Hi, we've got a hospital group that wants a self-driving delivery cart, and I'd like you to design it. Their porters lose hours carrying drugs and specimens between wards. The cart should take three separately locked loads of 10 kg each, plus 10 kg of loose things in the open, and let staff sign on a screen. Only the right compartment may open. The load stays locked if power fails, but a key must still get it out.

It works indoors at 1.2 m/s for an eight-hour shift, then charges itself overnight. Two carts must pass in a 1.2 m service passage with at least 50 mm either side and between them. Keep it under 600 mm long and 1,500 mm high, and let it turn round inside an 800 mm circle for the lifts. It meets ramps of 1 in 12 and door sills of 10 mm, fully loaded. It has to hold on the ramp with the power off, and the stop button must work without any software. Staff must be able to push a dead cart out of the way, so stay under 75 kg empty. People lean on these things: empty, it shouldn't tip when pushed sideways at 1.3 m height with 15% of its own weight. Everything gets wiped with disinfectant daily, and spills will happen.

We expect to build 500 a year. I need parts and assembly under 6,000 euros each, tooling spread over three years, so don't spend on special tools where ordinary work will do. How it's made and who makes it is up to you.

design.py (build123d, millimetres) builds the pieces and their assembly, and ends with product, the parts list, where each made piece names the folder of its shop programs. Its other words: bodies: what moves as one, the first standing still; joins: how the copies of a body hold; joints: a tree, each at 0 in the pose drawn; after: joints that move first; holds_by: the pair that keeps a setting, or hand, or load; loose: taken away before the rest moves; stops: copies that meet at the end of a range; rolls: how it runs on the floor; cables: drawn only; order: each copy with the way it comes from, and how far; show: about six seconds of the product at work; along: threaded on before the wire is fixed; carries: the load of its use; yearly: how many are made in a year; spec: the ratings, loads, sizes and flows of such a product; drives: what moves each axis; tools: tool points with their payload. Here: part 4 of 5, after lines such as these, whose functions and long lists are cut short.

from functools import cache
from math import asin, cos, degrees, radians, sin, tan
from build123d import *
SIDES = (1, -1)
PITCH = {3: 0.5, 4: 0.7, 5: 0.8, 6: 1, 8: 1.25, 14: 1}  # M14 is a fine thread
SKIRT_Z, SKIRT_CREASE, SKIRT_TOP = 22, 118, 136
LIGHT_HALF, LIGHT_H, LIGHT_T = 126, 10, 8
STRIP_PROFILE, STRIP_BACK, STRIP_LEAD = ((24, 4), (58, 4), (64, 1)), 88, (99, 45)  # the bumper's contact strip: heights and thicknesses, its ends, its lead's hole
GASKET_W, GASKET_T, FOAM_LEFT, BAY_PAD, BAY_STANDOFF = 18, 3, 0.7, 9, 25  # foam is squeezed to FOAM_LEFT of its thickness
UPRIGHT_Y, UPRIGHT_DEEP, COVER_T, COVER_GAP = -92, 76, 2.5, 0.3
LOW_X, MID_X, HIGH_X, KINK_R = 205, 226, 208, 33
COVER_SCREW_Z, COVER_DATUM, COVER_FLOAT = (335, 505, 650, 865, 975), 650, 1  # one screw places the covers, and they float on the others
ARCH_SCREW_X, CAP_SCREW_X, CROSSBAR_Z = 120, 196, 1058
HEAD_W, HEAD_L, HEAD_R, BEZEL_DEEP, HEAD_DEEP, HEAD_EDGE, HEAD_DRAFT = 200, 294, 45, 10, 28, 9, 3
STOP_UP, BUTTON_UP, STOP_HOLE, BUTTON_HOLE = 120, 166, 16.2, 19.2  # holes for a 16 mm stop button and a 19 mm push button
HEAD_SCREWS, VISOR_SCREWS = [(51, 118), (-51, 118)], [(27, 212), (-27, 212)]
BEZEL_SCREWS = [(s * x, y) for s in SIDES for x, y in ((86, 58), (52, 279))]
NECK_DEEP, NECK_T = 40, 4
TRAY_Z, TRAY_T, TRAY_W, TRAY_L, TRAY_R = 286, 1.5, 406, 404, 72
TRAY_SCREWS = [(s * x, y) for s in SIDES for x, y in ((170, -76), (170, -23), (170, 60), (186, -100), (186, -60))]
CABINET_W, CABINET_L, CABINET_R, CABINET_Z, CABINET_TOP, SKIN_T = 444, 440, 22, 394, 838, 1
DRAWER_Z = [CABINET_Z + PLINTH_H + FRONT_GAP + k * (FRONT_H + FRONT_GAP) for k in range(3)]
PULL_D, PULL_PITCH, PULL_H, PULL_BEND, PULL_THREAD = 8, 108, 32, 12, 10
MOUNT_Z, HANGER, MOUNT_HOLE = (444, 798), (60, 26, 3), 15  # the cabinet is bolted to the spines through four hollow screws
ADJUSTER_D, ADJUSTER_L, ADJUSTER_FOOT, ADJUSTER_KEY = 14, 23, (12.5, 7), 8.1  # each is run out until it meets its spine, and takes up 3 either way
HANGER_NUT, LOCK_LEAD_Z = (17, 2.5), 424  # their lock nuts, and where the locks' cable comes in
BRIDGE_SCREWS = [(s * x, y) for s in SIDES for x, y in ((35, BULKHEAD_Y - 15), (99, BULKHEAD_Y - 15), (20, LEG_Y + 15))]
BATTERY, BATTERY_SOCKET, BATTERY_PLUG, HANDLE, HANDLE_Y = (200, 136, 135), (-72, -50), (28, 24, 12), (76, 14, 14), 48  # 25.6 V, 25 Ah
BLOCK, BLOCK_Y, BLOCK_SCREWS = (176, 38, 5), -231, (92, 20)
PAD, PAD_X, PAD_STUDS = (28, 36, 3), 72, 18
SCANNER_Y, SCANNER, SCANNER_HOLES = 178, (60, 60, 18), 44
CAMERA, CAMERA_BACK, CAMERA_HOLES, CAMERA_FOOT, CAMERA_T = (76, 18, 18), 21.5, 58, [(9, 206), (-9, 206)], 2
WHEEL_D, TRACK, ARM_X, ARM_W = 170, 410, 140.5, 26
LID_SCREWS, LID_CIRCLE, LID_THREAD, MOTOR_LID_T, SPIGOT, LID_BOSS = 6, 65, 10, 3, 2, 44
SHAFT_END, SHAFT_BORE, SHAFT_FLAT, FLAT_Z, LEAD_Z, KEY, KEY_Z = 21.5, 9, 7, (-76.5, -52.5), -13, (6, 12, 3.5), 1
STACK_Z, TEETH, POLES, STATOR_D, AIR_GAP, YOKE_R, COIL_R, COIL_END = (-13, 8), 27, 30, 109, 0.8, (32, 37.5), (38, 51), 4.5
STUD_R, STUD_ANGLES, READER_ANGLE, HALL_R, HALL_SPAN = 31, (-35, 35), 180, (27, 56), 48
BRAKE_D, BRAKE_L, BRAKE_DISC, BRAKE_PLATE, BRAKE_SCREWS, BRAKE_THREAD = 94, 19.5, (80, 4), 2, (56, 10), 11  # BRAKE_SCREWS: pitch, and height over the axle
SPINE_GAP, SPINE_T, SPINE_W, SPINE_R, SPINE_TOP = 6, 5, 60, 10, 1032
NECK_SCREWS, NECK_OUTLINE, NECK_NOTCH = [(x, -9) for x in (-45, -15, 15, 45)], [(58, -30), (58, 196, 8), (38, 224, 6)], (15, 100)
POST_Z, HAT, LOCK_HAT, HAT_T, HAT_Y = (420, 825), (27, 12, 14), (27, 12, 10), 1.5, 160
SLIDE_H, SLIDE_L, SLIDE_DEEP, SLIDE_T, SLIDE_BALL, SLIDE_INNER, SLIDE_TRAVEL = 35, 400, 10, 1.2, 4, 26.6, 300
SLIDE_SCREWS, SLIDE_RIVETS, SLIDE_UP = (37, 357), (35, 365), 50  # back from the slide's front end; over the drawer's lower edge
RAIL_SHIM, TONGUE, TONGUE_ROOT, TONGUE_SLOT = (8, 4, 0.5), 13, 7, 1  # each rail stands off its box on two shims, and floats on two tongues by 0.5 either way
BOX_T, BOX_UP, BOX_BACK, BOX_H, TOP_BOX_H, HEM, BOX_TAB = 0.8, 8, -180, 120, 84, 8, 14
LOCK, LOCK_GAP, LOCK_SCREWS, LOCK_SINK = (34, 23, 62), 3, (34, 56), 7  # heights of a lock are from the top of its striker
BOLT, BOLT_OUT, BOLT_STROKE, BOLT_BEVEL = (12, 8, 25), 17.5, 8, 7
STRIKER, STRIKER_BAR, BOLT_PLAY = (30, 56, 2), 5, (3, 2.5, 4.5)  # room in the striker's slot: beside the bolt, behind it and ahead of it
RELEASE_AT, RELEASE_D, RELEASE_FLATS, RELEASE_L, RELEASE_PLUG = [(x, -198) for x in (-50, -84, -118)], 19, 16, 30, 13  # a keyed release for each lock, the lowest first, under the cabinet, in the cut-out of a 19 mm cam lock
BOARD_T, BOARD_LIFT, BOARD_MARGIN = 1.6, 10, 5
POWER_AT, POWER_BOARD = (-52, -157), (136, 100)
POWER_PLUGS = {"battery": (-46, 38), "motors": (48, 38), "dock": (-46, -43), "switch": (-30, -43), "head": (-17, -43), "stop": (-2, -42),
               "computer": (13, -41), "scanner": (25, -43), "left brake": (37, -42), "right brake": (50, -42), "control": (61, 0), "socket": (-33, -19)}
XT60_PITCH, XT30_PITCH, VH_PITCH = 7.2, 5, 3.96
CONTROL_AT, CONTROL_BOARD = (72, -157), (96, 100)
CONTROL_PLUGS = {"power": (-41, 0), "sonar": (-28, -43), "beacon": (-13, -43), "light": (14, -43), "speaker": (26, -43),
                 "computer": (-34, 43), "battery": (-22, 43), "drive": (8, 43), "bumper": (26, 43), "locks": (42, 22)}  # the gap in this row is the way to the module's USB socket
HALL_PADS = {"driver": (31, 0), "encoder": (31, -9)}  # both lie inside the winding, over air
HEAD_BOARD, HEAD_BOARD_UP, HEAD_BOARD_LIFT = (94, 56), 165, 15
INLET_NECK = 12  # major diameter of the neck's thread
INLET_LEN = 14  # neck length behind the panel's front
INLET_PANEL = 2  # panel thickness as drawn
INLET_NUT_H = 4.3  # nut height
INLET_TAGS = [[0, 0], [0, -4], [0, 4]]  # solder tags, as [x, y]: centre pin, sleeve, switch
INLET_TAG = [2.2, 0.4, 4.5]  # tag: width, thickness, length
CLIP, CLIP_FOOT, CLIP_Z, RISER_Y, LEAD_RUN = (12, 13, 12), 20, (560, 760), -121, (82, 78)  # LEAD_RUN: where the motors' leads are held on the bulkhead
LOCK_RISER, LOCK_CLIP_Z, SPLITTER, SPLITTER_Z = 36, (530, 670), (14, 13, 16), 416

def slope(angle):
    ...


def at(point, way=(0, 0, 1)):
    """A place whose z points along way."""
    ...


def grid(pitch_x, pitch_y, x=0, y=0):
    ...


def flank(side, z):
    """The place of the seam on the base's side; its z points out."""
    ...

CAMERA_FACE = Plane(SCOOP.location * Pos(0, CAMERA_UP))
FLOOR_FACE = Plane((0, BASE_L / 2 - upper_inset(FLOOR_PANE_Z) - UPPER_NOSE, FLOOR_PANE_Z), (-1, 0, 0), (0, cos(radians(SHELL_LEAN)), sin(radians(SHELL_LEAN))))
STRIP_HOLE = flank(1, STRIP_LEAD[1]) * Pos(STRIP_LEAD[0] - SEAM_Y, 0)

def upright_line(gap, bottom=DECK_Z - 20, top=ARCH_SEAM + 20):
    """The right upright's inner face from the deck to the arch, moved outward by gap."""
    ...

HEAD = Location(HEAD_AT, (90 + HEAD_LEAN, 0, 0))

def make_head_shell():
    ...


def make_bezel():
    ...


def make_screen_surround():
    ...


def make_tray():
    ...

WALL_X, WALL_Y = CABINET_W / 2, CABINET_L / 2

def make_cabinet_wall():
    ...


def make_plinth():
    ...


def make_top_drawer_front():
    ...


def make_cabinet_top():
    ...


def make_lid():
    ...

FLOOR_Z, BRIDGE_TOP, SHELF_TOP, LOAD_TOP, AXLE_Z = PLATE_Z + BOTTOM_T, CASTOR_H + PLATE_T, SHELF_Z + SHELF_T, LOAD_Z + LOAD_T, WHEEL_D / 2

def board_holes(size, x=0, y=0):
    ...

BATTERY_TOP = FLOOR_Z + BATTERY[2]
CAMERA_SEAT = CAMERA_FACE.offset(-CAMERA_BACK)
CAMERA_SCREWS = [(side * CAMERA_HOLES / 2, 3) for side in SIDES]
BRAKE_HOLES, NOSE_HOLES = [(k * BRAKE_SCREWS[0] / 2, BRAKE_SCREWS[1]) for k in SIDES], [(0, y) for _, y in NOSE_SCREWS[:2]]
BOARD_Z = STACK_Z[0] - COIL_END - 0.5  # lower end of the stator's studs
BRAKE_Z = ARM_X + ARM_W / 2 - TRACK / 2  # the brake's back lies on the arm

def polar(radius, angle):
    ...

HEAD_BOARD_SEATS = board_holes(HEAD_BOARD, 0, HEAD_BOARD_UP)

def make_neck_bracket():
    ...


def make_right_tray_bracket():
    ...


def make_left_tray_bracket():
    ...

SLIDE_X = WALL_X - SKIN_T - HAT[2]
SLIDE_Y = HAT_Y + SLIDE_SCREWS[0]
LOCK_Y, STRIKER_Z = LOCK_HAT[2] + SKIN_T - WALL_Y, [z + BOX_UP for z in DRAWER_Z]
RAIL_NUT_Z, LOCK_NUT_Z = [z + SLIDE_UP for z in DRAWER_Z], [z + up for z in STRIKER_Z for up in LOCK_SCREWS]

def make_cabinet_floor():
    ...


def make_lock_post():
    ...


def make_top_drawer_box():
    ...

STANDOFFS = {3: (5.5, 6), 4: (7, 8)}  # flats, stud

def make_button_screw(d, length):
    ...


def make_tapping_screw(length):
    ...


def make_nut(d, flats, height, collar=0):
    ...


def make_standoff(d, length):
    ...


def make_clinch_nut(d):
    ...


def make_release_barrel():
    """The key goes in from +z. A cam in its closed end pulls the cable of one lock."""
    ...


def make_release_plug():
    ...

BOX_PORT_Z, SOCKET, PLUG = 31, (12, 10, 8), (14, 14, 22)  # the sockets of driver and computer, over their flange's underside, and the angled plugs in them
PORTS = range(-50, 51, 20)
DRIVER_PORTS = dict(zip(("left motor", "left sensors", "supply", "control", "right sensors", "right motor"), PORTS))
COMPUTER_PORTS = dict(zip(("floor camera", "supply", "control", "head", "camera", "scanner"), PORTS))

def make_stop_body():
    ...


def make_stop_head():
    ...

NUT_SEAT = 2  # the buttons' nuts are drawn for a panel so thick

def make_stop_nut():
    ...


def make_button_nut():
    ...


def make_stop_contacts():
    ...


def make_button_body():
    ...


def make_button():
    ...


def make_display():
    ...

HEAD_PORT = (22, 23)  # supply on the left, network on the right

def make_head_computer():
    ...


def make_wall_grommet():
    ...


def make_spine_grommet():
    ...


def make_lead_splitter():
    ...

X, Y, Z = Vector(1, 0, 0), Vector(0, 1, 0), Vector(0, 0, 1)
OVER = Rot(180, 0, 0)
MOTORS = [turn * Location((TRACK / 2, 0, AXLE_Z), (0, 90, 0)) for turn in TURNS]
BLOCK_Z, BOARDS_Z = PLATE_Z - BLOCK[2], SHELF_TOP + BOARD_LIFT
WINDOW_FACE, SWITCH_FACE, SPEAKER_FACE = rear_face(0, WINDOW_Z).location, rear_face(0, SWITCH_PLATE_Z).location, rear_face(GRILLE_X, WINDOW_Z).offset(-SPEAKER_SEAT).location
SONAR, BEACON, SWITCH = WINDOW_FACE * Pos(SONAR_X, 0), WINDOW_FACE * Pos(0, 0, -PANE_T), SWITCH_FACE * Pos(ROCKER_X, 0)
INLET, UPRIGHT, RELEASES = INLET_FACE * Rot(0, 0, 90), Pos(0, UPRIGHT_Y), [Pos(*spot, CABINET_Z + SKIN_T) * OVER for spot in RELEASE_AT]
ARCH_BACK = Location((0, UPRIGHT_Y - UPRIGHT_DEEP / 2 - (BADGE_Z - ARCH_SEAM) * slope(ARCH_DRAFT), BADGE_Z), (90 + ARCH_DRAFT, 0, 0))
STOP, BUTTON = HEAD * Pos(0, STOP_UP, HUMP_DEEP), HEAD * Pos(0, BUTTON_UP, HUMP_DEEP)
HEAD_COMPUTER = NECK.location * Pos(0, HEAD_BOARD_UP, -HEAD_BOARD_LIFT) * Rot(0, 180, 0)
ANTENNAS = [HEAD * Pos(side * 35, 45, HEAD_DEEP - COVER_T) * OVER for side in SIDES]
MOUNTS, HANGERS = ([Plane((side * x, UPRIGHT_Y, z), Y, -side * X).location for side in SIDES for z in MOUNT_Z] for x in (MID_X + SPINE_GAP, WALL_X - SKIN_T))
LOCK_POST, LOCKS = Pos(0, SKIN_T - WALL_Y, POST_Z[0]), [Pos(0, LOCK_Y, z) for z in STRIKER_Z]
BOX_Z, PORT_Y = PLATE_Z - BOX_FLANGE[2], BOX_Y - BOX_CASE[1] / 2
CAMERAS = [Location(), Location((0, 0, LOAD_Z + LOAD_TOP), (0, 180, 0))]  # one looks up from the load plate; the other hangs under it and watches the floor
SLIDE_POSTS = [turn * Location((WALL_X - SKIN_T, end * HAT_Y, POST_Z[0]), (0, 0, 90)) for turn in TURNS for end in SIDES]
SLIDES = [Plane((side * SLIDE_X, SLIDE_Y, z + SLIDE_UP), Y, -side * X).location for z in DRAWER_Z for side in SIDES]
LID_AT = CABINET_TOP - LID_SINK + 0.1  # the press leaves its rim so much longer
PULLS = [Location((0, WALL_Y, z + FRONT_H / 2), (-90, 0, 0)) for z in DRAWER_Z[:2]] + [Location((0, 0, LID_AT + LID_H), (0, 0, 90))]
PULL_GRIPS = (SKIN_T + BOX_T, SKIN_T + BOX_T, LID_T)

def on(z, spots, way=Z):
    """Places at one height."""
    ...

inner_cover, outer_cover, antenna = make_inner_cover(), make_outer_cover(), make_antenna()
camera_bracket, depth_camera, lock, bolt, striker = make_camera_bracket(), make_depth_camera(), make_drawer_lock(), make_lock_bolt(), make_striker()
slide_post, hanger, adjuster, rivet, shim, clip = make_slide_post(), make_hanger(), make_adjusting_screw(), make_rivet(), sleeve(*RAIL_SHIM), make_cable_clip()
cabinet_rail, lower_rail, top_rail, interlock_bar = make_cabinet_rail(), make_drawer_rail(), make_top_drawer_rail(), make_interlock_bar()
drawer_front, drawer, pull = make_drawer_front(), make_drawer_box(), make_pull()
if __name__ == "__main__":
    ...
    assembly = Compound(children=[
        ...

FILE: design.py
        *[at((side * ARCH_SCREW_X, UPRIGHT_Y, CROSSBAR_Z - COVER_T), -Z) * make_button_screw(4, 8) for side in SIDES],  # Arch screw
        *[at((side * CAP_SCREW_X, UPRIGHT_Y, CROSSBAR_Z - COVER_T), -Z) * make_tapping_screw(22) for side in SIDES],  # Arch cap screw
        Location() * make_neck_bracket(),  # Neck bracket-1
        *[UPRIGHT * place * make_button_screw(4, 10) for place in on(CROSSBAR_Z, NECK_SCREWS, -Z)],  # Neck screw
        HEAD * make_head_shell(),  # Head shell-1
        *[HEAD * place * make_button_screw(4, 8) for place in on(NECK_DEEP + NECK_T + COVER_T, HEAD_SCREWS)],  # Head screw
        *[HEAD * place * make_tapping_screw(16) for place in on(NECK_DEEP, VISOR_SCREWS, -Z)],  # Visor screw
        STOP * make_stop_body(),  # Stop button body-1
        STOP * make_stop_head(),  # Stop button head-1
        STOP * Pos(0, 0, NUT_SEAT - COVER_T) * make_stop_nut(),  # Stop button nut-1
        STOP * make_stop_contacts(),  # Stop button contacts-1
        BUTTON * make_button_body(),  # Push button body-1
        BUTTON * make_button(),  # Push button-1
        BUTTON * Pos(0, 0, NUT_SEAT - COVER_T) * make_button_nut(),  # Push button nut-1
        *[place * antenna for place in ANTENNAS],  # Antenna
        *[HEAD * place * make_standoff(3, HEAD_BOARD_LIFT) for place in on(NECK_DEEP, HEAD_BOARD_SEATS, -Z)],  # Head standoff
        HEAD_COMPUTER * make_head_computer(),  # Head computer-1
        *[HEAD_COMPUTER * place * make_button_screw(3, 6) for place in on(BOARD_T, board_holes(HEAD_BOARD))],  # Head board screw
        HEAD * make_bezel(),  # Bezel-1
        HEAD * make_display(),  # Touch screen-1
        *[HEAD * place * make_tapping_screw(16) for place in on(BEZEL_DEEP - COVER_T, BEZEL_SCREWS, -Z)],  # Bezel screw
        HEAD * make_screen_surround(),  # Screen surround-1
        Location() * make_right_tray_bracket(),  # Right tray bracket-1
        Location() * make_left_tray_bracket(),  # Left tray bracket-1
        Location((0, 0, TRAY_Z)) * make_tray(),  # Tray-1
        *[place * make_button_screw(4, 6) for place in on(TRAY_Z + TRAY_T, TRAY_SCREWS)],  # Tray screw
        Location((0, 0, CABINET_Z)) * make_cabinet_wall(),  # Cabinet wall-1
        Location((0, 0, CABINET_Z + SKIN_T)) * make_cabinet_floor(),  # Cabinet floor-1
        Location((0, 0, CABINET_Z)) * make_plinth(),  # Plinth-1
        Location((0, 0, CABINET_TOP)) * make_cabinet_top(),  # Cabinet top-1
        *[place * slide_post for place in SLIDE_POSTS],  # Slide post
        *[place * hanger for place in HANGERS],  # Hanger
        at((WALL_X - SKIN_T / 2, UPRIGHT_Y, LOCK_LEAD_Z), X) * make_wall_grommet(),  # Wall grommet-1
        at((MID_X + SPINE_GAP + SPINE_T / 2, UPRIGHT_Y, LOCK_LEAD_Z), -X) * make_spine_grommet(),  # Spine grommet-1
        Pos(LOCK_RISER, SKIN_T - WALL_Y, SPLITTER_Z) * make_lead_splitter(),  # Lead splitter-1
        LOCK_POST * make_lock_post(),  # Lock post-1
        *[at((0, LOCK_Y - HAT_T, z), -Y) * make_clinch_nut(4) for z in LOCK_NUT_Z],  # Lock post nut
        *[place * lock for place in LOCKS],  # Drawer lock
        *[place * bolt for place in LOCKS],  # Lock bolt
        *[at((0, LOCK_Y + LOCK[1] - LOCK_SINK, z), Y) * make_button_screw(4, 20) for z in LOCK_NUT_Z],  # Lock screw
        *[place * Pos(0, BOLT_OUT, -STRIKER[2]) * striker for place in LOCKS],  # Striker
        *[place * make_release_barrel() for place in RELEASES],  # Key release barrel
        *[place * make_release_plug() for place in RELEASES],  # Key release plug
        *[Pos(*spot, CABINET_Z + 2 * SKIN_T) * make_nut(RELEASE_D, 22, 3) for spot in RELEASE_AT],  # Key release nut
        *[place * Location((0, HAT[2] - HAT_T, z - POST_Z[0]), (90, 0, 0)) * make_clinch_nut(4) for place in SLIDE_POSTS for z in RAIL_NUT_Z],  # Rail nut
        *[slide * cabinet_rail for slide in SLIDES[:4]],  # Cabinet rail
        *[slide * cabinet_rail for slide in SLIDES[4:]],  # Top cabinet rail
        *[slide * Pos(-x, 0, SLIDE_T) * make_button_screw(4, 6) for slide in SLIDES for x in SLIDE_SCREWS],  # Rail screw
        *[slide * lower_rail for slide in SLIDES[:4]],  # Drawer rail
        *[slide * top_rail for slide in SLIDES[4:]],  # Top drawer rail
        *[Pos(SLIDE_X - 3, SLIDE_Y - SLIDE_L + 8, z + SLIDE_UP + SLIDE_H / 2) * interlock_bar for z in DRAWER_Z[:2]],  # Interlock bar
        *[slide * Pos(-x, 0, SLIDE_DEEP) * shim for slide in SLIDES for x in SLIDE_RIVETS],  # Rail shim
        *[slide * Pos(-x, 0, SLIDE_DEEP + RAIL_SHIM[2] + BOX_T) * rivet for slide in SLIDES for x in SLIDE_RIVETS],  # Rail rivet
        *[Pos(0, 0, z + BOX_UP) * drawer for z in DRAWER_Z[:2]],  # Drawer box
        *[Pos(0, 0, z) * drawer_front for z in DRAWER_Z[:2]],  # Drawer front
        Location((0, 0, DRAWER_Z[2] + BOX_UP)) * make_top_drawer_box(),  # Top drawer box-1
        Location((0, 0, DRAWER_Z[2])) * make_top_drawer_front(),  # Top drawer front-1
        Location((0, 0, LID_AT)) * make_lid(),  # Lid-1
        *[place * pull for place in PULLS],  # Pull
        *[place * Pos(side * PULL_PITCH / 2, 0, -grip) * OVER * make_button_screw(4, 8) for place, grip in zip(PULLS, PULL_GRIPS) for side in SIDES],  # Pull screw
    ])


# ---------------------------------------------------------------- cables

SIDE_NAMES = ("right", "left")
BEND, BOWDEN_BEND = 3.4, 10  # bend radius of a cable and of a Bowden cable, in diameters
RED_LEAD, BLACK_LEAD, DATA_LEAD, GREY_LEAD = "red rubber", "black rubber", "blue rubber", "grey rubber"
PLUG_Y, PLUG_TOP, RISER = PORT_Y - PLUG[2] + 5, BOX_Z + BOX_PORT_Z + PLUG[1] / 2, 18.5  # cables climb the uprights so far from their inner face
LANES, BRAKE_LANE = (106, 110, 114), 168  # cables pass the battery on either side, and leave its way out free


def cable(d, finish, *corners, body="frame", carried=0, bend=BEND):
    """A cable in straight runs between rounded corners; its first points are carried by body."""
    points = [Vector(corner) for corner in corners]
    ways = [(b - a).normalized() for a, b in zip(points, points[1:])]
    through = [(points[0], ways[0])]
    for corner, arrive, leave in zip(points[1:-1], ways, ways[1:]):
        reach = bend * d * slope(arrive.get_angle(leave) / 2)
        through += [(corner - arrive * reach, arrive), (corner + leave * reach, leave)]
    through.append((points[-1], ways[-1]))
    return {"d": d, "finish": finish, "through": [[body if k < carried else "frame", list(point), list(way)] for k, (point, way) in enumerate(through)]}


def within(place, *points):
    return [(place * Pos(point)).position for point in points]


def plug(middle, spot, rise, aside=0):
    """Up from a plug on one of the two boards."""
    return [(middle[0] + spot[0] + aside, middle[1] + spot[1], z) for z in (BOARDS_Z + BOARD_T, rise)]


def power(name, rise, aside=0):
    return plug(POWER_AT, POWER_PLUGS[name], rise, aside)


def control(name, rise):
    return plug(CONTROL_AT, CONTROL_PLUGS[name], rise)


def port(x, y, z):
    """Down between battery and bulkhead, into a plug of the driver (y > 0) or the computer."""
    return [(x, y, z), (x, y, PLUG_TOP)]


def computer(name, rise):
    """Up from a plug of the computer."""
    return port(COMPUTER_PORTS[name], -PLUG_Y, rise)[::-1]


def riser(side, y, start, head_x):
    """Up an upright, along the arch, and round the neck bracket into the head."""
    climb = [(side * x, y, z) for x, z, *_ in upright_line(RISER, start, 1030)]
    return climb + [(side * 185, y, 1072), (side * 105, y, 1072), *within(HEAD, (side * 72, 30, 35.5), (head_x, 30, 35.5))]


def head_port(side):
    x, y = side * HEAD_PORT[0], HEAD_BOARD_UP + HEAD_PORT[1] - 5
    return within(HEAD, (x, y - 45, 35.5), (x, y - 15, 27.5), (x, y, 27.5))


def motor_cables(k):
    """Phases and sensors leave through the shaft, with a bow of slack beside the battery. The brake's lead has its bow over the arm, and passes under the outrigger."""
    side, name, motor, leads = SIDES[k], SIDE_NAMES[k], MOTORS[k], []
    for kind, finish, start, lane in (("motor", BLACK_LEAD, (COIL_R[0] - 2, STACK_Z[0] - 2), 1), ("sensors", GREY_LEAD, (HALL_PADS["driver"][0], BOARD_Z + 1.5), -1)):
        y, x, ahead = 1.55 * lane, LANES[0] + 1.7 * lane, PLUG_Y - 2 * lane
        inside = within(motor, (start[0], side * y, start[1]), (20, side * y, LEAD_Z + 0.3), (-0.4, side * y, LEAD_Z + 0.3), (-0.4, side * y, x - TRACK / 2))
        leads.append(cable(3, finish, *inside, (side * x, 40, AXLE_Z + 22), (side * x, ahead, LEAD_RUN[1]), *port(DRIVER_PORTS[f"{name} {kind}"], ahead, LEAD_RUN[1]), body=f"{name} arm", carried=6))
    bow = [(*polar(STUD_R + 2, angle), BOARD_Z - 2.4) for angle in (READER_ANGLE - 13, 130, 95, 60)]
    leads.append(cable(1.5, GREY_LEAD, *within(motor, *bow, (*polar(STUD_R + 10, 38), BOARD_Z - 2.4), (HALL_PADS["encoder"][0], -HALL_PADS["encoder"][1], BOARD_Z - 2.4)), body=f"{name} arm", carried=10))
    start, top = within(motor, *[(-up, 0, BRAKE_Z + BRAKE_L / 2 - 1) for up in (BRAKE_D / 2, BRAKE_D / 2 + 18)])
    return leads + [cable(2.5, RED_LEAD, start, top, (side * BRAKE_LANE, -30, 166), (side * BRAKE_LANE, -58, 146), (side * BRAKE_LANE, -175, 146), *power(f"{name} brake", 146)[::-1], body=f"{name} arm", carried=2)]


BATTERY_LEADS = (BATTERY_SOCKET[1] - BATTERY_PLUG[1] / 2, BATTERY_TOP + BATTERY_PLUG[2] / 2)  # where they leave its plug


def supply_leads(finish, pole):
    """The plus (pole 1) or minus (-1) lead of battery, motor driver, dock, main switch and supply socket."""
    pack, lane = BATTERY_SOCKET[0] + 4 * pole - 4, 145 - 3 * pole
    stud, tab = (pole * PAD_X, BLOCK_Y - PAD_STUDS / 2), (3.5 + 3.5 * pole, 0)
    dock, switch = power("dock", 128, pole * XT30_PITCH / 2), power("switch", 124 - 2 * pole, pole * VH_PITCH / 2)
    from_switch, socket = within(SWITCH, (*tab, -20), (*tab, -32)), power("socket", 127 + 2 * pole, -pole * VH_PITCH / 2)
    from_socket = within(INLET, *[(*INLET_TAGS[pole < 0], -depth) for depth in (INLET_LEN + INLET_TAG[2], 37)])
    return [cable(4.5, finish, (pack, *BATTERY_LEADS), (pack, -84, BATTERY_LEADS[1]), *power("battery", BATTERY_LEADS[1], pole * XT60_PITCH / 2)[::-1]),
            cable(4.5, finish, *power("motors", lane, -pole * XT60_PITCH / 2), (-LANES[1], -80, lane), (-LANES[1], 83, lane), *port(DRIVER_PORTS["supply"] - 2.5 * pole, PLUG_Y, lane)),
            cable(2.8, finish, (*stud, BLOCK_Z - PAD[2] + 16), (*stud, 55), *([(stud[0], -250, 85), (stud[0], -250, 106), (dock[0][0], -250, 106), (dock[0][0], -226, 128)] if pole > 0 else
                                                                              [(dock[0][0], -242, 85), (dock[0][0], -242, 128)]), *dock[::-1]),
            cable(2.5, finish, *from_switch, (from_switch[1].X, from_switch[1].Y, switch[1][2]), (-58, -214, switch[1][2]), *switch[::-1]),
            cable(2.5, finish, *from_socket, (from_socket[1].X, from_socket[1].Y, socket[1][2]), (6, socket[1][1], socket[1][2]), *socket[::-1])]


def rear_lead(place, depths, name, rise, over):
    """From a unit in the rear skirt to the control board."""
    start, turn = within(place, *[(0, 0, -depth) for depth in depths])
    return cable(2, GREY_LEAD, start, turn, (turn.X, turn.Y, rise), (*over, rise), *control(name, rise)[::-1])


def lock_cables():
    """Up the right upright, through spine and wall, and under the lowest drawer to a splitter; from there a lead climbs the back wall to each lock."""
    low, kink, step = (Vector(x, UPRIGHT_Y + y, z) for (x, z, *_), y in zip(upright_line(RISER, 176), (-23, -20, 0)))
    back, outlets = SKIN_T - WALL_Y + CLIP[1] / 2, [z + LOCK[2] / 3 for z in STRIKER_Z]
    trunk = cable(4, GREY_LEAD, *control("locks", low.Z), (200, -150, low.Z), low, (low.X, low.Y, 330), kink, step, (step.X, UPRIGHT_Y, LOCK_LEAD_Z), (190, UPRIGHT_Y, LOCK_LEAD_Z),
                  (120, -160, CABINET_Z + 4), (LOCK_RISER, back, CABINET_Z + 4), (LOCK_RISER, back, SPLITTER_Z))
    lanes = [LOCK_RISER + 2.5 * k for k in (-1, 0, 1)]
    return [trunk] + [cable(2, GREY_LEAD, (x, back, SPLITTER_Z + SPLITTER[2]), (x, back, z - 14), (x, LOCK_Y + 8, z), (LOCK[0] / 2, LOCK_Y + 8, z)) for x, z in zip(lanes, outlets)]


def release_cables():
    """A Bowden cable from each keyed release to the left side of its lock."""
    top = CABINET_Z + SKIN_T + RELEASE_L
    return [cable(2.5, BLACK_LEAD, (x, y, top), (x, y, z + LOCK[2] / 3), (-LOCK[0] / 2, y, z + LOCK[2] / 3), bend=BOWDEN_BEND) for (x, y), z in zip(RELEASE_AT, STRIKER_Z)]


SCANNER_BACK, STOP_TABS = SCANNER_Y - SCANNER[1] / 2, STOP_UP - 6.9
CAMERA_PLUG, FLOOR_PLUG = ((place * CAMERA_SEAT.location * Pos(-CAMERA[0] / 2, 0, CAMERA[2] / 2)).position for place in CAMERAS)
CABLES = [
    *supply_leads(RED_LEAD, 1), *supply_leads(BLACK_LEAD, -1), *motor_cables(0), *motor_cables(1), *lock_cables(), *release_cables(),
    cable(2.5, DATA_LEAD, (BATTERY_SOCKET[0] + 8, *BATTERY_LEADS), (BATTERY_SOCKET[0] + 8, -100, BATTERY_LEADS[1]), *control("battery", BATTERY_LEADS[1])[::-1]),
    cable(3.5, BLACK_LEAD, *power("computer", 156), *computer("supply", 156)[::-1]),
    cable(3, BLACK_LEAD, *power("scanner", 164), (-20, -78, 164), (-LANES[2] - 2, -78, 164), (-LANES[2] - 2, 110, 112), (-12, 110, 112), (-12, SCANNER_BACK, 112)),
    cable(1.5, GREY_LEAD, *power("control", 130), *control("power", 130)[::-1]),  # flat, 12 cores
    cable(4, BLACK_LEAD, *power("head", 170), (-200, -160, 170), *riser(-1, RISER_Y - 2.5, 170, -HEAD_PORT[0]), *head_port(-1)),
    cable(4, RED_LEAD, *power("stop", 162), (-205, -145, 162), *riser(-1, RISER_Y + 2.5, 162, -4.4), *within(HEAD, (-4.4, STOP_TABS, 35.5))),
    cable(2, RED_LEAD, *within(HEAD, (-4.4, 85, 35.5), (4.4, 98, 35.5), (4.4, STOP_TABS, 35.5))),
    cable(2, RED_LEAD, *within(HEAD, (-4.4, 85, 35.5), (-13, 100, 33), (-13, 140, 33), (0, 154, 33), (0, BUTTON_UP - 1.4, 33))),
    cable(4, DATA_LEAD, *computer("head", 165), (LANES[0], -PLUG_Y, 165), (200, -100, 165), *riser(1, RISER_Y, 165, HEAD_PORT[0]), *head_port(1)),
    cable(4, DATA_LEAD, *computer("scanner", 134), (LANES[0], -80, 134), (LANES[0], 110, 122), (12, 110, 114), (12, SCANNER_BACK, 114)),
    cable(3.5, DATA_LEAD, *computer("camera", 150), (LANES[2], -80, 150), (LANES[2], 78, 150), (54, 78, 150), (54, 78, CAMERA_PLUG.Z), (54, CAMERA_PLUG.Y, CAMERA_PLUG.Z), CAMERA_PLUG),
    cable(3.5, DATA_LEAD, *computer("floor camera", 134), (-LANES[0], -80, 134), (-LANES[0], 110, 126), (-54, 140, FLOOR_PLUG.Z), (-54, FLOOR_PLUG.Y, FLOOR_PLUG.Z), FLOOR_PLUG),
    cable(3, DATA_LEAD, *control("computer", 134), *computer("control", 134)[::-1]),
    cable(3, DATA_LEAD, *control("drive", 132), (LANES[2], -90, 132), (LANES[2], PLUG_Y, 132), *port(DRIVER_PORTS["control"], PLUG_Y, 132)),
    cable(2, GREY_LEAD, *within(STRIP_HOLE, (0, 0, 0), (0, 0, -32)), (215, STRIP_LEAD[0], 140), (LANES[0], STRIP_LEAD[0], 140), (LANES[0], -90, 140), *control("bumper", 140)[::-1]),
    rear_lead(SONAR, (18, 26), "sonar", 128, (36, -212)), rear_lead(BEACON, (6, 16), "beacon", 118, (52, -212)), rear_lead(SPEAKER_FACE, (5.5, 13), "speaker", 124, (98, -212)),
    cable(2, RED_LEAD, (CONTROL_AT[0] + CONTROL_PLUGS["light"][0], -242.2, SKIRT_TOP + LIGHT_H / 2), *control("light", SKIRT_TOP + LIGHT_H / 2)[::-1]),
    cable(1, GREY_LEAD, *within(HEAD, (0, 100, 9), (0, 100, 16), (0, 140, 16), (0, 140, NECK_DEEP - HEAD_BOARD_LIFT - BOARD_T))),
    *[cable(1.2, BLACK_LEAD, *within(HEAD, (side * 35, 48, HEAD_DEEP - COVER_T - 0.8), (side * 35, 48, 18), (side * 35, 148, 18), (side * 35, 148, NECK_DEEP - HEAD_BOARD_LIFT - BOARD_T))) for side in SIDES],
]


def made(name, material, finish, **more):
    return {name: {"folder": name.lower().replace(" ", "_"), "material": material, "finish": finish, **more}}


def bought(name, sold_as, material=None, finish=None, grams=None, **more):
    return {name: {"bought": sold_as, **{word: value for word, value in (("material", material), ("finish", finish), ("grams", grams)) if value}, **more}}


def thread(male, d, start, end, spot=(0, 0), pitch=None):
    return {"male": male, "d": d, "pitch": pitch or PITCH[d], "from": [*spot, start], "to": [*spot, end]}


def standoff(name, d, length, grams):
    flats, stud = STANDOFFS[d]
    return bought(name, f"male-female hexagon standoff M{d} x {length} + {stud}, {flats} across flats, steel", "zinc steel", "zinc steel", grams,
                  threads=[thread(True, d, -1.5 * PITCH[d], -stud), thread(False, d, length, length - stud)])


def copies(name, count, run=0):
    """The names of a run of copies; the second run follows the first."""
    return [f"{name}-{run * count + k + 1}" for k in range(count)]


def nth(k, *names):
    return [f"{name}-{k + 1}" for name in names]


def put(names, way=None, travel=30):
    return {"put": [names] if isinstance(names, str) else names, **({"from": list(way), "travel": travel} if way else {})}


def group(name, *steps):
    return {"group": name, "steps": list(steps)}


def unit(*names):
    return [f"{name}-1" for name in names]


CASTOR_NAMES, CASTOR_PARTS = ("front right", "front left", "rear right", "rear left"), ("Castor plate", "Castor fork", "Castor wheel")
CASTOR_HOSTS = ("frame", "frame", "right arm", "left arm")
SPINES = unit("Right spine", "Left spine")
DRAWERS = ("lower drawer", "middle drawer", "top drawer")
DRAWER_SHEETS = [nth(0, "Drawer box", "Drawer front"), nth(1, "Drawer box", "Drawer front"), unit("Top drawer box", "Top drawer front")]
CABINET_RAILS, DRAWER_RAILS = ([copies(name, 2), copies(name, 2, 1), copies("Top " + name.lower(), 2)] for name in ("Cabinet rail", "Drawer rail"))
HEAD_UP, HEAD_BACK, CAMERA_WAYS = Plane(HEAD).y_dir, Plane(HEAD).z_dir, [Plane(place * CAMERA_FACE.location).z_dir for place in CAMERAS]
LOCK_NAMES, KEY_NAMES = ([name.replace("drawer", word) for name in DRAWERS] for word in ("lock", "key"))
STEEL, STAINLESS, ALUMINIUM, PLASTIC = "mild steel S235", "stainless steel 304", "aluminium 6061-T6", "PC-ABS V0"
WHITE, GREY, BLACK = "#f2f2f4 plastic", "#35373c plastic", "#141416 plastic"
MOTOR_KIT = "frameless outer-rotor motor 122 x 23, 27 slots, notched for Hall latches, 30 poles, 24 V 200 W, 5 N m rated, 12 N m peak"
CASTOR = "swivel castor, top plate 77 x 67, 75 x 25 polyurethane, 75 kg"
BRAKE = "flat spring-applied brake 24 V, 8 N m, 94 x 19.5, opens with 19 W and stays open with 5 W, disc for a square hub 36"
DRAWER_LOCK = "solenoid latch bolt 12 V, thrown by its spring, lifted 8 by a pulse of 12 W or by a Bowden cable, with a sensor for its striker"
KEY_RELEASE, SUPPLY_SOCKET = "keyed cable release 19 x 30, a quarter turn pulls a Bowden cable by 8, keyed to differ, 2 keys", "DC barrel socket, panel 5.5 x 2.5, M12, 24 V 5 A"
SLIDE_SET = "interlocking set of two-rail ball slides 35 x 400 for three drawers, one opens at a time by 300; a pair bears 20 kg and holds in with 40 N; top pair push-to-open"
STOP_BUTTON, PUSH_BUTTON = "emergency stop button 16 mm, 30 mm head, twist release, 2 NC", "panel push button 19 mm, momentary, flush, 5 A"
MAIN_SWITCH = "rectangular rocker switch 21 x 15, cut-out 19.2 x 13, 1-pole, 10 A"

SCREWS = {"ISO7380 M3x6": ("Hall screw", "Board screw", "Camera screw", "Head board screw"), "ISO7380 M3x8": ("Scanner screw",), "ISO7380 M3x10": ("Reader screw",),
          "ISO7380 M4x6": ("Guide screw", "Tray screw", "Rail screw"), "ISO7380 M4x10": ("Block screw", "Motor screw", "Neck screw"),
          "ISO7380 M4x8": ("Bridge screw", "Strap screw", "Case screw", "Tab screw", "Head screw", "Skirt screw", "Arch screw", "Pull screw"),
          "ISO7380 M4x12": ("Deck screw", "Camera foot screw"), "ISO7380 M4x16": ("Battery lid screw",), "ISO7380 M4x20": ("Lock screw",), "NYLON M4": ("Seal washer",),
          "CLINCH M4": ("Strap nut",), "ISO2338 4x8": ("Pivot dowel",), "ISO7380 M5x10": ("Crossbar screw",), "ISO7380 M5x35": ("Brake screw",),
          "ISO7380 M6x16": ("Rod screw",), "ISO7380 M6x30": ("Mounting bolt",), "ISO7089 M6": ("Mounting washer",), "ISO4762 M6x20": ("Cap screw",), "ISO4032 M3": ("Board nut",),
          "ISO7380 M8x12": ("Castor screw",), "ISO7380 M8x20": ("Bracket screw", "Tray bolt"), "ISO7380 M8x25": ("Post screw", "Arm screw", "Spine screw"),
          "TAPPING 3.5x16": ("Visor screw", "Bezel screw"), "TAPPING 3.5x22": ("Cover screw", "Arch cap screw"),
          "ISO7040 M8": ("Pivot nut",), "ISO7089 M8": ("Pivot washer",), "ISO4032 M4": ("Pad nut", "Skirt nut", "Deck nut", "Camera foot nut"), "STUD M4x16": ("Pad stud",), "RIVET 4x2.5": ("Rail rivet",),
          "BEARING 6001": ("Drum bearing inner ring", "Drum bearing outer ring"), "BEARING 6003": ("Cover bearing inner ring", "Cover bearing outer ring")}
PIECES = [
    *[made(name, STEEL, "zinc steel") for name in ("Bottom plate", "Shaft cap", "Battery guide", "Battery strap", "Camera bracket", "Joining tab",
                                                   "Crossbar", "Neck bracket", "Board bridge")],
    *[made(name, "structural steel S355", "zinc steel") for name in ("Castor bridge", "Castor pad", "Right spine", "Left spine")],
    *[made(name, STEEL, "#1c1c1e paint") for name in ("Right tray bracket", "Left tray bracket")], made("Tray", STEEL, "#35373c paint"),
    *[made(name, "free-cutting steel 11SMnPb30", "zinc steel") for name in ("Post", "Spring rod")], made("Motor shaft", "steel C45", "blackened steel"),
    made("Adjusting screw", "free-cutting steel 11SMnPb30", "zinc steel", threads=[thread(True, ADJUSTER_D, ADJUSTER_FOOT[1], ADJUSTER_L)]),
    made("Hanger", STAINLESS, "stainless steel", threads=[thread(False, ADJUSTER_D, 0, HANGER[2])]),
    *[made(name, ALUMINIUM, "aluminium") for name in ("Swing arm", "Pivot bracket", "Motor drum", "Motor cover")],
    made("Load plate", "aluminium 5052-H32", "aluminium"), made("Battery lid", "aluminium 5052-H32", "#141416 paint"),
    made("Socket cover", "silicone", "white rubber"), *[made(name, "rubber NBR", "black rubber") for name in ("Droop stop", "Bump stop")], made("Tyre", "rubber NR", "grey rubber"),
    *[made(name, "foam", "black foam") for name in ("Battery pad", "Lid gasket")], made("Contact block", "acetal (POM)", BLACK), made("Contact pad", "copper", "nickel"),
    *[made(name, "FR4", "green") for name in ("Power board", "Control board", "Hall board")],
    *[made(name, PLASTIC, GREY) for name in ("Front skirt", "Rear skirt", "Front shell")],
    *[made(name, PLASTIC, WHITE) for name in ("Rear shell", "Outer cover", "Arch cap", "Head shell")],
    *[made(name, PLASTIC, BLACK) for name in ("Deck", "Inner cover", "Arch cover", "Bezel")],
    *[made(name, "acrylic", "#0a0a0c plastic") for name in ("Screen surround", "Rear window", "Switch plate", "Badge plate", "Floor pane")],  # the floor pane passes infrared
    made("Camera pane", "acrylic", "clear"),
    made("Light bar", "acrylic", "#9a9da4 plastic"),
    *[made(name, STAINLESS, "stainless steel") for name in ("Cabinet wall", "Cabinet floor", "Plinth", "Cabinet top", "Slide post", "Lock post", "Striker", "Drawer box", "Drawer front",
                                                            "Top drawer box", "Top drawer front", "Lid", "Pull")],
    *[bought(name, sold_as) for sold_as, names in SCREWS.items() for name in names],
    *[bought(name, "CLINCH M4", "hardened stainless steel A286", "stainless steel") for name in ("Rail nut", "Lock post nut")],  # type SP, made for stainless sheet
    standoff("Board standoff", 3, BOARD_LIFT, 2), standoff("Head standoff", 3, HEAD_BOARD_LIFT, 3),
    standoff("Front standoff", 4, 20, 6.7), standoff("Rear standoff", 4, 40, 13.3), standoff("Deck standoff", 4, 30, 10), standoff("Lid standoff", 4, BAY_STANDOFF, 8.3),
    bought("Spacer", "steel round spacer M8 x 10, plain, outside 16, unplated", STEEL, "#1c1c1e paint", 11.4),
    bought("Wave washer", "wave spring washer 12 x 18 x 0.2, for 12 mm shaft, 25 N", "spring steel", "bright steel", 0.2, flexible=True),
    bought("Wall grommet", "slit nylon snap bush for a 10 mm hole, bore 7, 1 mm panel", "pa66", "black plastic", 0.3, flexible=True),
    bought("Spine grommet", "slit nylon snap bush for a 13 mm hole, bore 10, 5 mm panel", "pa66", "black plastic", 0.7, flexible=True),
    bought("Lead splitter", "self-adhesive cable splitter, eight terminals to three four-core leads", "pa66", "grey plastic", 4),
    bought("Spring washer", "large or penny washer M6, 25 x 1.5, zinc steel", "zinc steel", "zinc steel", 5.4),
    bought("Rail shim", "shim ring 4 x 8 x 0.5, steel, DIN 988", "steel", "bright steel", 0.15),
    bought("Hanger nut", "thin panel nut M14x1, hexagon 17, 2.5 thick, brass", "brass", "nickel", 2.3, threads=[thread(False, ADJUSTER_D, 0, HANGER_NUT[1])]),
    bought("Pivot screw", "shoulder screw 10 x 40, M8, ISO 7379, 12.9", "steel", "blackened steel", 39, threads=[thread(True, 8, -2.8, -13)]),
    bought("Pivot bush", "flanged composite bush 10 x 12 x 9, flange 18", "steel, lined with bronze and PTFE", "zinc steel", 3.4),
    bought("Lead grommet", "silicone cable bush 9.2 x 6.4 x 7", "silicone", "black rubber", 0.2),
    bought("Stator key", "parallel key DIN 6885 A 6 x 6 x 12", "steel", "steel", 3),
    bought("Stator core", MOTOR_KIT, "electrical steel", "steel", 620, threads=[thread(False, 3, BOARD_Z, BOARD_Z + 8, polar(STUD_R, a)) for a in (*STUD_ANGLES, READER_ANGLE)]),
    bought("Stator winding", MOTOR_KIT, "copper", "copper", 330),
    bought("Magnet ring", MOTOR_KIT, "steel", "nickel", 350),
    bought("Hall latch", "bipolar Hall latch DRV5013BC, 5 V, 12 mT, flat TO-92", "plastic", "black plastic", 0.1),
    bought("Encoder ring", "magnetic encoder ring 51 x 44 x 6, 32 pole pairs", "ferrite", "black", 12),
    bought("Encoder reader", "magnetic encoder read head, 5 V, 16384 counts a turn", "plastic", "black plastic", 2),
    bought("Brake", BRAKE, "steel", "zinc steel", 860, threads=[thread(False, 5, BRAKE_Z, BRAKE_Z + BRAKE_THREAD, (-up, y)) for y, up in BRAKE_HOLES]),
    bought("Brake disc", BRAKE, "friction lining", "#4a4034 plastic", 35),
    bought("Drawer lock", DRAWER_LOCK, "steel", "zinc steel", 130), bought("Lock bolt", DRAWER_LOCK, STAINLESS, "stainless steel", 16),
    bought("Key release barrel", KEY_RELEASE, "zinc die-cast", "chrome", 34, threads=[thread(True, RELEASE_D, 0, -RELEASE_L, pitch=1)]), bought("Key release plug", KEY_RELEASE, "zinc die-cast", "zinc steel", 21),
    bought("Key release nut", KEY_RELEASE, "zinc steel", "zinc steel", 3.2, threads=[thread(False, RELEASE_D, 0, 3, pitch=1)]),
    bought("Castor plate", CASTOR, "zinc steel", "zinc steel", 153), bought("Castor fork", CASTOR, "zinc steel", "zinc steel", 194), bought("Castor wheel", CASTOR, "polyurethane", "grey rubber", 87),
    *[bought(name, SLIDE_SET, "zinc steel", "zinc steel", grams) for name, grams in
      (("Cabinet rail", 171), ("Drawer rail", 129), ("Top cabinet rail", 171), ("Top drawer rail", 129), ("Interlock bar", 19))],
    bought("Cable clip", "self-adhesive cable clip 10 x 11, nylon", "pa66", "white plastic", 0.7),
    bought("Angled plug", "keyed right-angle plug of a ready-made cable", "pa66", "black plastic", 6), bought("Battery plug", "keyed right-angle battery plug, 2 x 50 A and CAN", "pa66", "black plastic", 18),
    bought("Bumper strip", "flat contact strip 40 x 4, self-adhesive, 3.3 V, with 8k2 end resistor", "TPE", GREY, 130),
    bought("Battery", "LiFePO4 battery pack 25.6 V 25 Ah, 50 A, with protection board, thermistor and charge gauge on CAN", "plastic", "black plastic", 6200),
    bought("Motor driver", "two-channel servo motor driver 24 V, 2 x 15 A rated, 2 x 30 A peak, CAN, safe torque off", "aluminium", "black paint", 430),
    bought("Navigation computer", "fanless computer 9 to 36 V, 20 W, two network ports, USB, 3.3 V serial", "aluminium", "aluminium", 650),
    bought("Laser scanner", "2D laser scanner 12 V 3 W, 25 m, network port", "plastic", "black plastic", 150, threads=[thread(False, 3, 0, 7, spot) for spot in grid(SCANNER_HOLES, SCANNER_HOLES)]),
    bought("Depth camera", "stereo depth camera 5 V 2 W, USB", "aluminium", "black plastic", 40, threads=[thread(False, 3, 0, 6, spot) for spot in CAMERA_SCREWS]),
    bought("Ultrasonic sensor", "sealed ultrasonic range sensor 5 V, 16 mm", "plastic", "#55585e plastic", 8),
    bought("Dock receiver", "infrared docking receiver 3.3 V, 38 kHz", "plastic", "black plastic", 1),
    bought("Loudspeaker", "splash-proof Mylar loudspeaker 40 mm, 8 ohm, 1.5 W", "steel", "black plastic", 9),
    bought("Light strip", "LED strip 5 V 1.5 W, 8 wide, self-adhesive", "silicone", "white plastic", 5),
    bought("Touch screen", "10.1 inch touch screen module 3 W, 800 x 1280", "glass", "#1558c0 plastic", 330),
    bought("Head computer", "Android single-board computer 12 V 6 W, with Wi-Fi and 4G radio", "FR4", "green", 70),
    bought("Antenna", "self-adhesive flexible antenna 40 x 12", "plastic", "black plastic", 1),
    bought("Main switch", MAIN_SWITCH, "pa66", "black plastic", 3), bought("Main switch rocker", MAIN_SWITCH, "pa66", "black plastic", 1),
    bought("Supply socket body", SUPPLY_SOCKET, "pa6", "black plastic", 2, threads=[thread(True, INLET_NECK, 0, -INLET_LEN, pitch=1)]), bought("Supply socket contacts", SUPPLY_SOCKET, "nickel brass", "nickel", 0.55),
    bought("Supply socket nut", SUPPLY_SOCKET, "nickel brass", "nickel", 2.1, threads=[thread(False, INLET_NECK, -INLET_PANEL, -INLET_PANEL - INLET_NUT_H, pitch=1)]),
    bought("Stop button body", STOP_BUTTON, "pa6", "black plastic", 5, threads=[thread(True, 16, -9.5, -0.5, pitch=1)]), bought("Stop button head", STOP_BUTTON, "pa6", "red plastic", 6),
    bought("Stop button nut", STOP_BUTTON, "pa6", "grey plastic", 1.5, threads=[thread(False, 16, -5.9, -NUT_SEAT, pitch=1)]), bought("Stop button contacts", STOP_BUTTON, "pa6", "grey plastic", 5),
    bought("Push button body", PUSH_BUTTON, STAINLESS, "stainless steel", 21.6, threads=[thread(True, 19, 0, -16, pitch=1)]), bought("Push button", PUSH_BUTTON, STAINLESS, "stainless steel", 3.6),
    bought("Push button nut", PUSH_BUTTON, "nickel brass", "nickel", 4.2, threads=[thread(False, 19, -NUT_SEAT, -5, pitch=1)]),
]


def past_fork(screws, side):
    """A castor's screws come in from the side, under its plate; its fork is swivelled out of the driver's way."""
    return {"put": screws, "path": [list(-30 * Z), list(80 * side)]}


def drive_steps(k):
    """Builds a hub motor with its brake, pins the arm in its bracket, gives it motor and castor, and stands the bracket on its dowels."""
    out, side = SIDES[k] * X, SIDE_NAMES[k]
    return [
        group(f"{side} sensors", put(nth(k, "Hall board")), put(copies("Hall latch", 3, k), out)),
        group(f"{side} stator", put(nth(k, "Motor shaft")), put(copies("Lead grommet", 2, k)[0], -Z), put(copies("Lead grommet", 2, k)[1], -out),
              put(nth(k, "Stator key"), -Z), put(nth(k, "Stator core", "Stator winding"), out, 50),
              put(f"@{side} sensors", -out, 70), put(nth(k, "Encoder reader"), -out, 70), put(copies("Hall screw", 2, k) + nth(k, "Reader screw"), -out, 70), put(nth(k, "Wave washer"), out)),
        group(f"{side} cover", put(nth(k, "Motor cover")), put(nth(k, "Cover bearing inner ring", "Cover bearing outer ring"), out), put(nth(k, "Encoder ring"), out)),
        group(f"{side} motor", put(nth(k, "Motor drum")), put(nth(k, "Tyre"), -out, 60), put(nth(k, "Drum bearing inner ring", "Drum bearing outer ring"), -out, 60),
              put(nth(k, "Magnet ring"), -out, 50), put(f"@{side} stator", -out, 60), put(f"@{side} cover", -out, 70), put(copies("Motor screw", LID_SCREWS, k), -out, 70),
              put(nth(k, "Brake", "Brake disc"), -out, 60)),
        group(f"{side} drive", put(nth(k, "Swing arm")), put(copies("Pivot bush", 2, k)[0], out), put(copies("Pivot bush", 2, k)[1], -out),
              put(nth(k, "Pivot bracket"), -Y, 150), put(nth(k, "Pivot screw"), out, 70), put(nth(k, "Pivot washer"), -out, 20), put(nth(k, "Pivot nut"), -out, 20),
              put(f"@{side} motor", -Z, 120), put(copies("Brake screw", 2, k), -out, 40), put(nth(k, "Shaft cap"), -Z, 80), put(copies("Cap screw", 2, k), -Z, 80),
              put(nth(2 + k, "Castor pad"), -Z), put(nth(2 + k, *CASTOR_PARTS), -Z, 110), past_fork(copies("Arm screw", 2, k), -out), past_fork(copies("Castor screw", 2, 2 + k), out)),
        put(f"@{side} drive", Z, 200), put(nth(k, "Bracket screw"), -Z), put(nth(k, "Bump stop"), Z, 40), put(nth(k, "Spring washer"), Z), put(nth(2 + k, "Rod screw"), Z)]


def bridge_steps(k, name, *more):
    """A bridge with what it carries."""
    return [group(name.lower(), put(unit(name)), *more), put(f"@{name.lower()}", Z, 100), put(copies("Bridge screw", len(BRIDGE_SCREWS), k), Z, 12)]


def drawer_steps(k):
    """A drawer's striker lifts its lock's bolt as it goes in."""
    box, front = DRAWER_SHEETS[k]
    shims, rivets = ([put(copies(name, 2, 2 * k + n), way * side * X) for n, side in enumerate(SIDES)] for name, way in (("Rail shim", 1), ("Rail rivet", -1)))
    rails = [{"put": [rail], "path": [list(5 * side * X), list(-60 * Y), list(40 * side * X)]} for rail, side in zip(DRAWER_RAILS[k], SIDES)]
    handle = [put(nth(k, "Pull"), Y), put(copies("Pull screw", 2, k), -Y)] if k < 2 else []
    return [group(DRAWERS[k], put(box), put(nth(k, "Striker"), -Z), put(front, Y, 40), *shims, *rails, *rivets, *handle), {**put(f"@{DRAWERS[k]}", Y, 440), "aside": {f"Lock bolt-{k + 1}": list(BOLT_STROKE * Z)}}]


def both(name, count, inward=False, travel=30):
    """Puts the right run of copies and the left one, from outside or from inside."""
    return [put(copies(name, count, k), side * X * (-1 if inward else 1), travel) for k, side in enumerate(SIDES)]


def tab_screws(run):
    return [put(nth(2 * run + k, "Tab screw"), Plane(flank(side, SKIRT_Z)).z_dir) for k, side in enumerate(SIDES)]


def outward(place):
    return Plane(place).z_dir


ORDER = [
    put("Bottom plate-1"), put(copies("Pivot dowel", 4), Z),
    *[group(f"{side} pad", put(nth(k, "Contact pad")), put(copies("Pad stud", 2, k), -Z)) for k, side in enumerate(SIDE_NAMES)],
    group("contacts", put("Contact block-1"), put("@right pad", -Z), put("@left pad", -Z), put(copies("Pad nut", 4), Z)),
    put("@contacts", -Z), put(copies("Block screw", 4), -Z), put(copies("Spring rod", 2), Z), put(copies("Rod screw", 2), -Z), put(copies("Droop stop", 2), Z, 150),
    put(copies("Battery guide", 2), Z), put(copies("Guide screw", 4), Z, 40),
    *bridge_steps(0, "Castor bridge", put("Laser scanner-1", Z), put(copies("Scanner screw", 4), -Z, 70), put(copies("Front standoff", 4), Z), put(copies("Skirt nut", 4), -Z, 8),
                  put(copies("Cable clip", 2, 2), -Y), put(copies("Castor pad", 2), Z), *[put(nth(k, *CASTOR_PARTS), -Z, 110) for k in range(2)], put(copies("Post", 4), Z),
                  *[past_fork(copies(name, 2, k), way * side * X) for name, way in (("Castor screw", -1), ("Post screw", 1)) for k, side in enumerate(SIDES)]),
    *bridge_steps(1, "Board bridge", put(copies("Board standoff", 8) + copies("Rear standoff", 4), Z), put(copies("Board nut", 8), -Z, 70), put(copies("Skirt nut", 4, 1), -Z, 8),
                  put(unit("Power board", "Control board"), Z, 100), put(copies("Board screw", 8), Z, 100)),
    *drive_steps(0), *drive_steps(1),
    put(unit("Motor driver", "Navigation computer"), -Z, 60), put(copies("Case screw", 8), -Z), *[put(copies("Angled plug", len(PORTS), k), -end * Y) for k, end in enumerate(SIDES)],
    group("window", put("Rear window-1"), put("Ultrasonic sensor-1", outward(SONAR)), put("Dock receiver-1", -outward(BEACON))),
    group("light", put("Light bar-1"), put("Light strip-1", Y)),
    group("switch plate", put("Switch plate-1"), put(unit("Main switch", "Main switch rocker"), outward(SWITCH)), put(unit("Supply socket body", "Supply socket contacts"), outward(INLET)),
          put("Supply socket nut-1", -outward(INLET)), put("Socket cover-1", outward(INLET))),
    group("rear skirt", put("Rear skirt-1"), put("@window", outward(WINDOW_FACE)), put("@switch plate", outward(SWITCH_FACE)),
          put("Loudspeaker-1", -outward(SPEAKER_FACE)), put("@light", Z), *both("Joining tab", 1, True), *tab_screws(1)),
    group("front skirt", put("Front skirt-1"), put("Bumper strip-1", Y, 200)), put("@rear skirt", -Y, 260), put("@front skirt", Y, 330), *tab_screws(0), put(copies("Skirt screw", 8), Z, 80),
    *[group(f"camera {k + 1}", put(nth(k, "Camera bracket")), put(nth(k, "Depth camera"), way), put(copies("Camera screw", 2, k), -way, 10)) for k, way in enumerate(CAMERA_WAYS)],
    group("load plate", put("Load plate-1"), put(copies("Strap nut", 4), -Z), put("@camera 1", Z), put(copies("Camera foot screw", 2), Z), put("@camera 2", -Z), put(copies("Camera foot nut", 2), -Z),
          put(copies("Deck standoff", 8) + copies("Lid standoff", 8), Z), put(copies("Deck nut", 16), -Z)),
    put("@load plate", Z, 50), put(copies("Bracket screw", 2, 1), Z), put(SPINES, Z), put(copies("Spine screw", 6), Z),
    group("rear shell", put("Rear shell-1"), put("Joining tab-3", -X), put("Joining tab-4", X), *tab_screws(3)),
    group("front shell", put("Front shell-1"), put("Camera pane-1", CAMERA_WAYS[0], 10), put("Floor pane-1", FLOOR_FACE.z_dir, 10)),
    put("@rear shell", -Y, 260), put("@front shell", Y, 330), *tab_screws(2), put("Deck-1", Z, 830), put(copies("Deck screw", 8), Z),
    group("strap", put("Battery strap-1"), put(copies("Battery pad", 2), -Z)), put("Battery-1", Z, 200), put("Battery plug-1", Z, 80), put("@strap", Z, 70), put(copies("Strap screw", 4), Z, 50),
    put("Lid gasket-1", Z), put("Battery lid-1", Z), put(copies("Seal washer", 8), Z), put(copies("Battery lid screw", 8), Z), *both("Cable clip", len(CLIP_Z)), put("Spine grommet-1", X),
    *both("Inner cover", 1, True, 60), *both("Outer cover", 1, travel=60), *both("Cover screw", len(COVER_SCREW_Z), True),
    group("neck", put("Crossbar-1"), put("Neck bracket-1", Z), put(copies("Neck screw", 4), -Z)),
    put("Arch cover-1", Z, 60), put("Badge plate-1", outward(ARCH_BACK)), put("@neck", Z, 130), *both("Crossbar screw", 2), put(copies("Arch screw", 2), -Z, 40), put("Arch cap-1", HEAD_UP, 300), put(copies("Arch cap screw", 2), -Z, 80),
    group("head", put("Head shell-1"), put(unit("Stop button body", "Stop button head"), HEAD_BACK), put("Stop button nut-1", -HEAD_BACK, 60), put("Stop button contacts-1", -HEAD_BACK, 60),
          put(unit("Push button body", "Push button"), HEAD_BACK, 50), put("Push button nut-1", -HEAD_BACK, 60), put(copies("Antenna", 2), -HEAD_BACK)),
    put("@head", HEAD_UP, 240), put(copies("Head screw", 2), HEAD_BACK), put(copies("Visor screw", 2) + copies("Head standoff", 4), -HEAD_BACK, 50),
    put("Head computer-1", -HEAD_BACK), put(copies("Head board screw", 4), -HEAD_BACK),
    group("screen", put("Bezel-1"), put("Touch screen-1", HEAD_BACK)), put("@screen", -HEAD_BACK), put(copies("Bezel screw", 4), -HEAD_BACK), put("Screen surround-1", -HEAD_BACK),
    *[group(f"{side} tray bracket", put(f"{side.capitalize()} tray bracket-1"), put(copies("Spacer", 2, k), SIDES[k] * X)) for k, side in enumerate(SIDE_NAMES)],
    put("@right tray bracket", -X), put("@left tray bracket", X), *both("Tray bolt", 2, True), put("Tray-1", Y, 420), put(copies("Tray screw", len(TRAY_SCREWS)), Z),
    group("lock post", put("Lock post-1"), put(copies("Lock post nut", 6), -Y)),
    *[group(f"slide post {k + 1}", put(nth(k, "Slide post")), put(copies("Rail nut", 3, k), SIDES[k // 2] * X)) for k in range(4)],
    group("cabinet", put("Cabinet wall-1"), put("Cabinet floor-1", -Z), *[put(f"@slide post {k + 1}", -SIDES[k // 2] * X) for k in range(4)], put("@lock post", Y), put("Lead splitter-1", Y), *both("Hanger", 2, True),
          put("Plinth-1", Y, 50), put("Cabinet top-1", Z), put(copies("Key release barrel", 3) + copies("Key release plug", 3), -Z, 40), put(copies("Key release nut", 3), Z, 40),
          *[put(nth(k, "Drawer lock", "Lock bolt"), Y) for k in range(3)], put(copies("Lock screw", 6), Y), put(copies("Cable clip", 2, 3), Y),
          *[step for k in range(3) for n, side in enumerate(SIDES) for step in (put(CABINET_RAILS[k][n], -side * X), put(copies("Rail screw", 2, 2 * k + n), -side * X))],
          put(copies("Interlock bar", 2), -X)),
    put("@cabinet", Y, 420),  # on setting blocks that stand on the tray, until its bolts are tight
    *[{"put": copies(name, 2, k), "path": [list(-side * 40 * X), list(400 * Y)]} for name in ("Adjusting screw", "Hanger nut", "Mounting washer", "Mounting bolt") for k, side in enumerate(SIDES)],
    {"put": unit("Wall grommet"), "path": [list(-40 * X), list(400 * Y)]},
    *drawer_steps(0), *drawer_steps(1), *drawer_steps(2),
    group("lid", put("Lid-1"), put("Pull-3", Z), put(copies("Pull screw", 2, 2), -Z, 60)), put("@lid", Z, 30),
]

product = {
    "name": "Hospital delivery robot",
    "yearly": 500,
    "pieces": {name: entry for piece in PIECES for name, entry in piece.items()},
    "bodies": {
        "frame": ["Bottom plate-1"],
        **{f"{side} arm": nth(k, "Swing arm", "Shaft cap", "Motor shaft", "Stator key", "Stator core", "Stator winding", "Hall board", "Encoder reader", "Reader screw",
                              "Drum bearing inner ring", "Cover bearing inner ring", "Wave washer", "Brake")
           + [copy for name in ("Pivot bush", "Cap screw", "Hall screw", "Lead grommet", "Brake screw", "Arm screw") for copy in copies(name, 2, k)]
           + copies("Hall latch", 3, k) + nth(2 + k, "Castor pad", "Castor plate") + copies("Castor screw", 2, 2 + k)
           for k, side in enumerate(SIDE_NAMES)},
        **{f"{side} wheel": nth(k, "Motor drum", "Magnet ring", "Motor cover", "Encoder ring", "Tyre", "Drum bearing outer ring", "Cover bearing outer ring", "Brake disc") + copies("Motor screw", LID_SCREWS, k)
           for k, side in enumerate(SIDE_NAMES)},
        **{f"{corner} fork": nth(k, "Castor fork") for k, corner in enumerate(CASTOR_NAMES)},
        **{f"{corner} castor": nth(k, "Castor wheel") for k, corner in enumerate(CASTOR_NAMES)},
        **{name: DRAWER_SHEETS[k] + DRAWER_RAILS[k] + nth(k, "Striker") + copies("Rail shim", 4, k) + copies("Rail rivet", 4, k)
           + (nth(k, "Pull") + copies("Pull screw", 2, k)) * (k < 2) for k, name in enumerate(DRAWERS)},
        **{name: nth(k, "Lock bolt") for k, name in enumerate(LOCK_NAMES)},
        "lid": ["Lid-1", "Pull-3", *copies("Pull screw", 2, 2)],
        "stop button": ["Stop button head-1"], "push button": ["Push button-1"], "rocker": ["Main switch rocker-1"],
        **{name: nth(k, "Key release plug") for k, name in enumerate(KEY_NAMES)},
    },
    # Screws that clamp metal only go in with medium threadlocker. It cracks PC-ABS and acrylic: screws through plastics go in dry, with a nylon patch, at 0.4 N m.
    # The cabinet's and the drawers' welds are spot welds; the tray brackets' spacers are tacked on before coating.
    "joins": [
        *[[*nth(k, *pair), how] for k in range(2) for *pair, how in (
            ("Stator core", "Motor shaft", "press"), ("Drum bearing outer ring", "Motor drum", "press"), ("Cover bearing outer ring", "Motor cover", "press"),
            ("Magnet ring", "Motor drum", "glue"), ("Tyre", "Motor drum", "glue"), ("Encoder ring", "Motor cover", "glue"), ("Droop stop", "Spring rod", "press"), ("Bump stop", "Spring rod", "press"))],
        *[[copy, host, how] for name, each, hosts, how in (
            ("Pivot bush", 2, copies("Swing arm", 2), "press"), ("Lead grommet", 2, copies("Motor shaft", 2), "press"), ("Pad stud", 2, copies("Contact pad", 2), "press"),
            ("Rail nut", 3, copies("Slide post", 4), "press"), ("Lock post nut", 6, unit("Lock post"), "press"),
            ("Strap nut", 4, unit("Load plate"), "press"), ("Pivot dowel", 4, unit("Bottom plate"), "press"),
            ("Hall latch", 3, copies("Hall board", 2), "solder"), ("Hall latch", 3, copies("Stator core", 2), "glue"),
            ("Angled plug", len(PORTS), unit("Motor driver", "Navigation computer"), "press"), ("Battery plug", 1, unit("Battery"), "press"),
            ("Cable clip", 2, SPINES + unit("Castor bridge", "Cabinet wall"), "glue"), ("Antenna", 2, unit("Head shell"), "glue"), ("Battery pad", 2, unit("Battery strap"), "glue"),
            ("Spacer", 2, unit("Right tray bracket", "Left tray bracket"), "weld"), ("Striker", 1, [sheets[0] for sheets in DRAWER_SHEETS], "weld"))
          for k, host in enumerate(hosts) for copy in copies(name, each, k)],
        *[[*unit(*pair), "glue"] for pair in (
            ("Lid gasket", "Deck"), ("Camera pane", "Front shell"), ("Floor pane", "Front shell"), ("Bumper strip", "Front skirt"), ("Rear window", "Rear skirt"), ("Switch plate", "Rear skirt"),
            ("Ultrasonic sensor", "Rear window"), ("Dock receiver", "Rear window"), ("Loudspeaker", "Rear skirt"), ("Light bar", "Rear skirt"), ("Light strip", "Light bar"),
            ("Touch screen", "Bezel"), ("Screen surround", "Bezel"), ("Lead splitter", "Cabinet wall"), ("Badge plate", "Arch cover"))],
        ["Socket cover-1", "Supply socket body-1", "press"], ["Main switch-1", "Switch plate-1", "snap"], ["Wall grommet-1", "Cabinet wall-1", "snap"], ["Spine grommet-1", "Right spine-1", "snap"],
        *[[copy, "Cabinet wall-1", "weld"] for copy in unit("Cabinet floor", "Cabinet top", "Lock post") + copies("Slide post", 4) + copies("Hanger", 4)], ["Plinth-1", "Cabinet floor-1", "weld"],
        *[[*sheets, "weld"] for sheets in DRAWER_SHEETS],
    ],
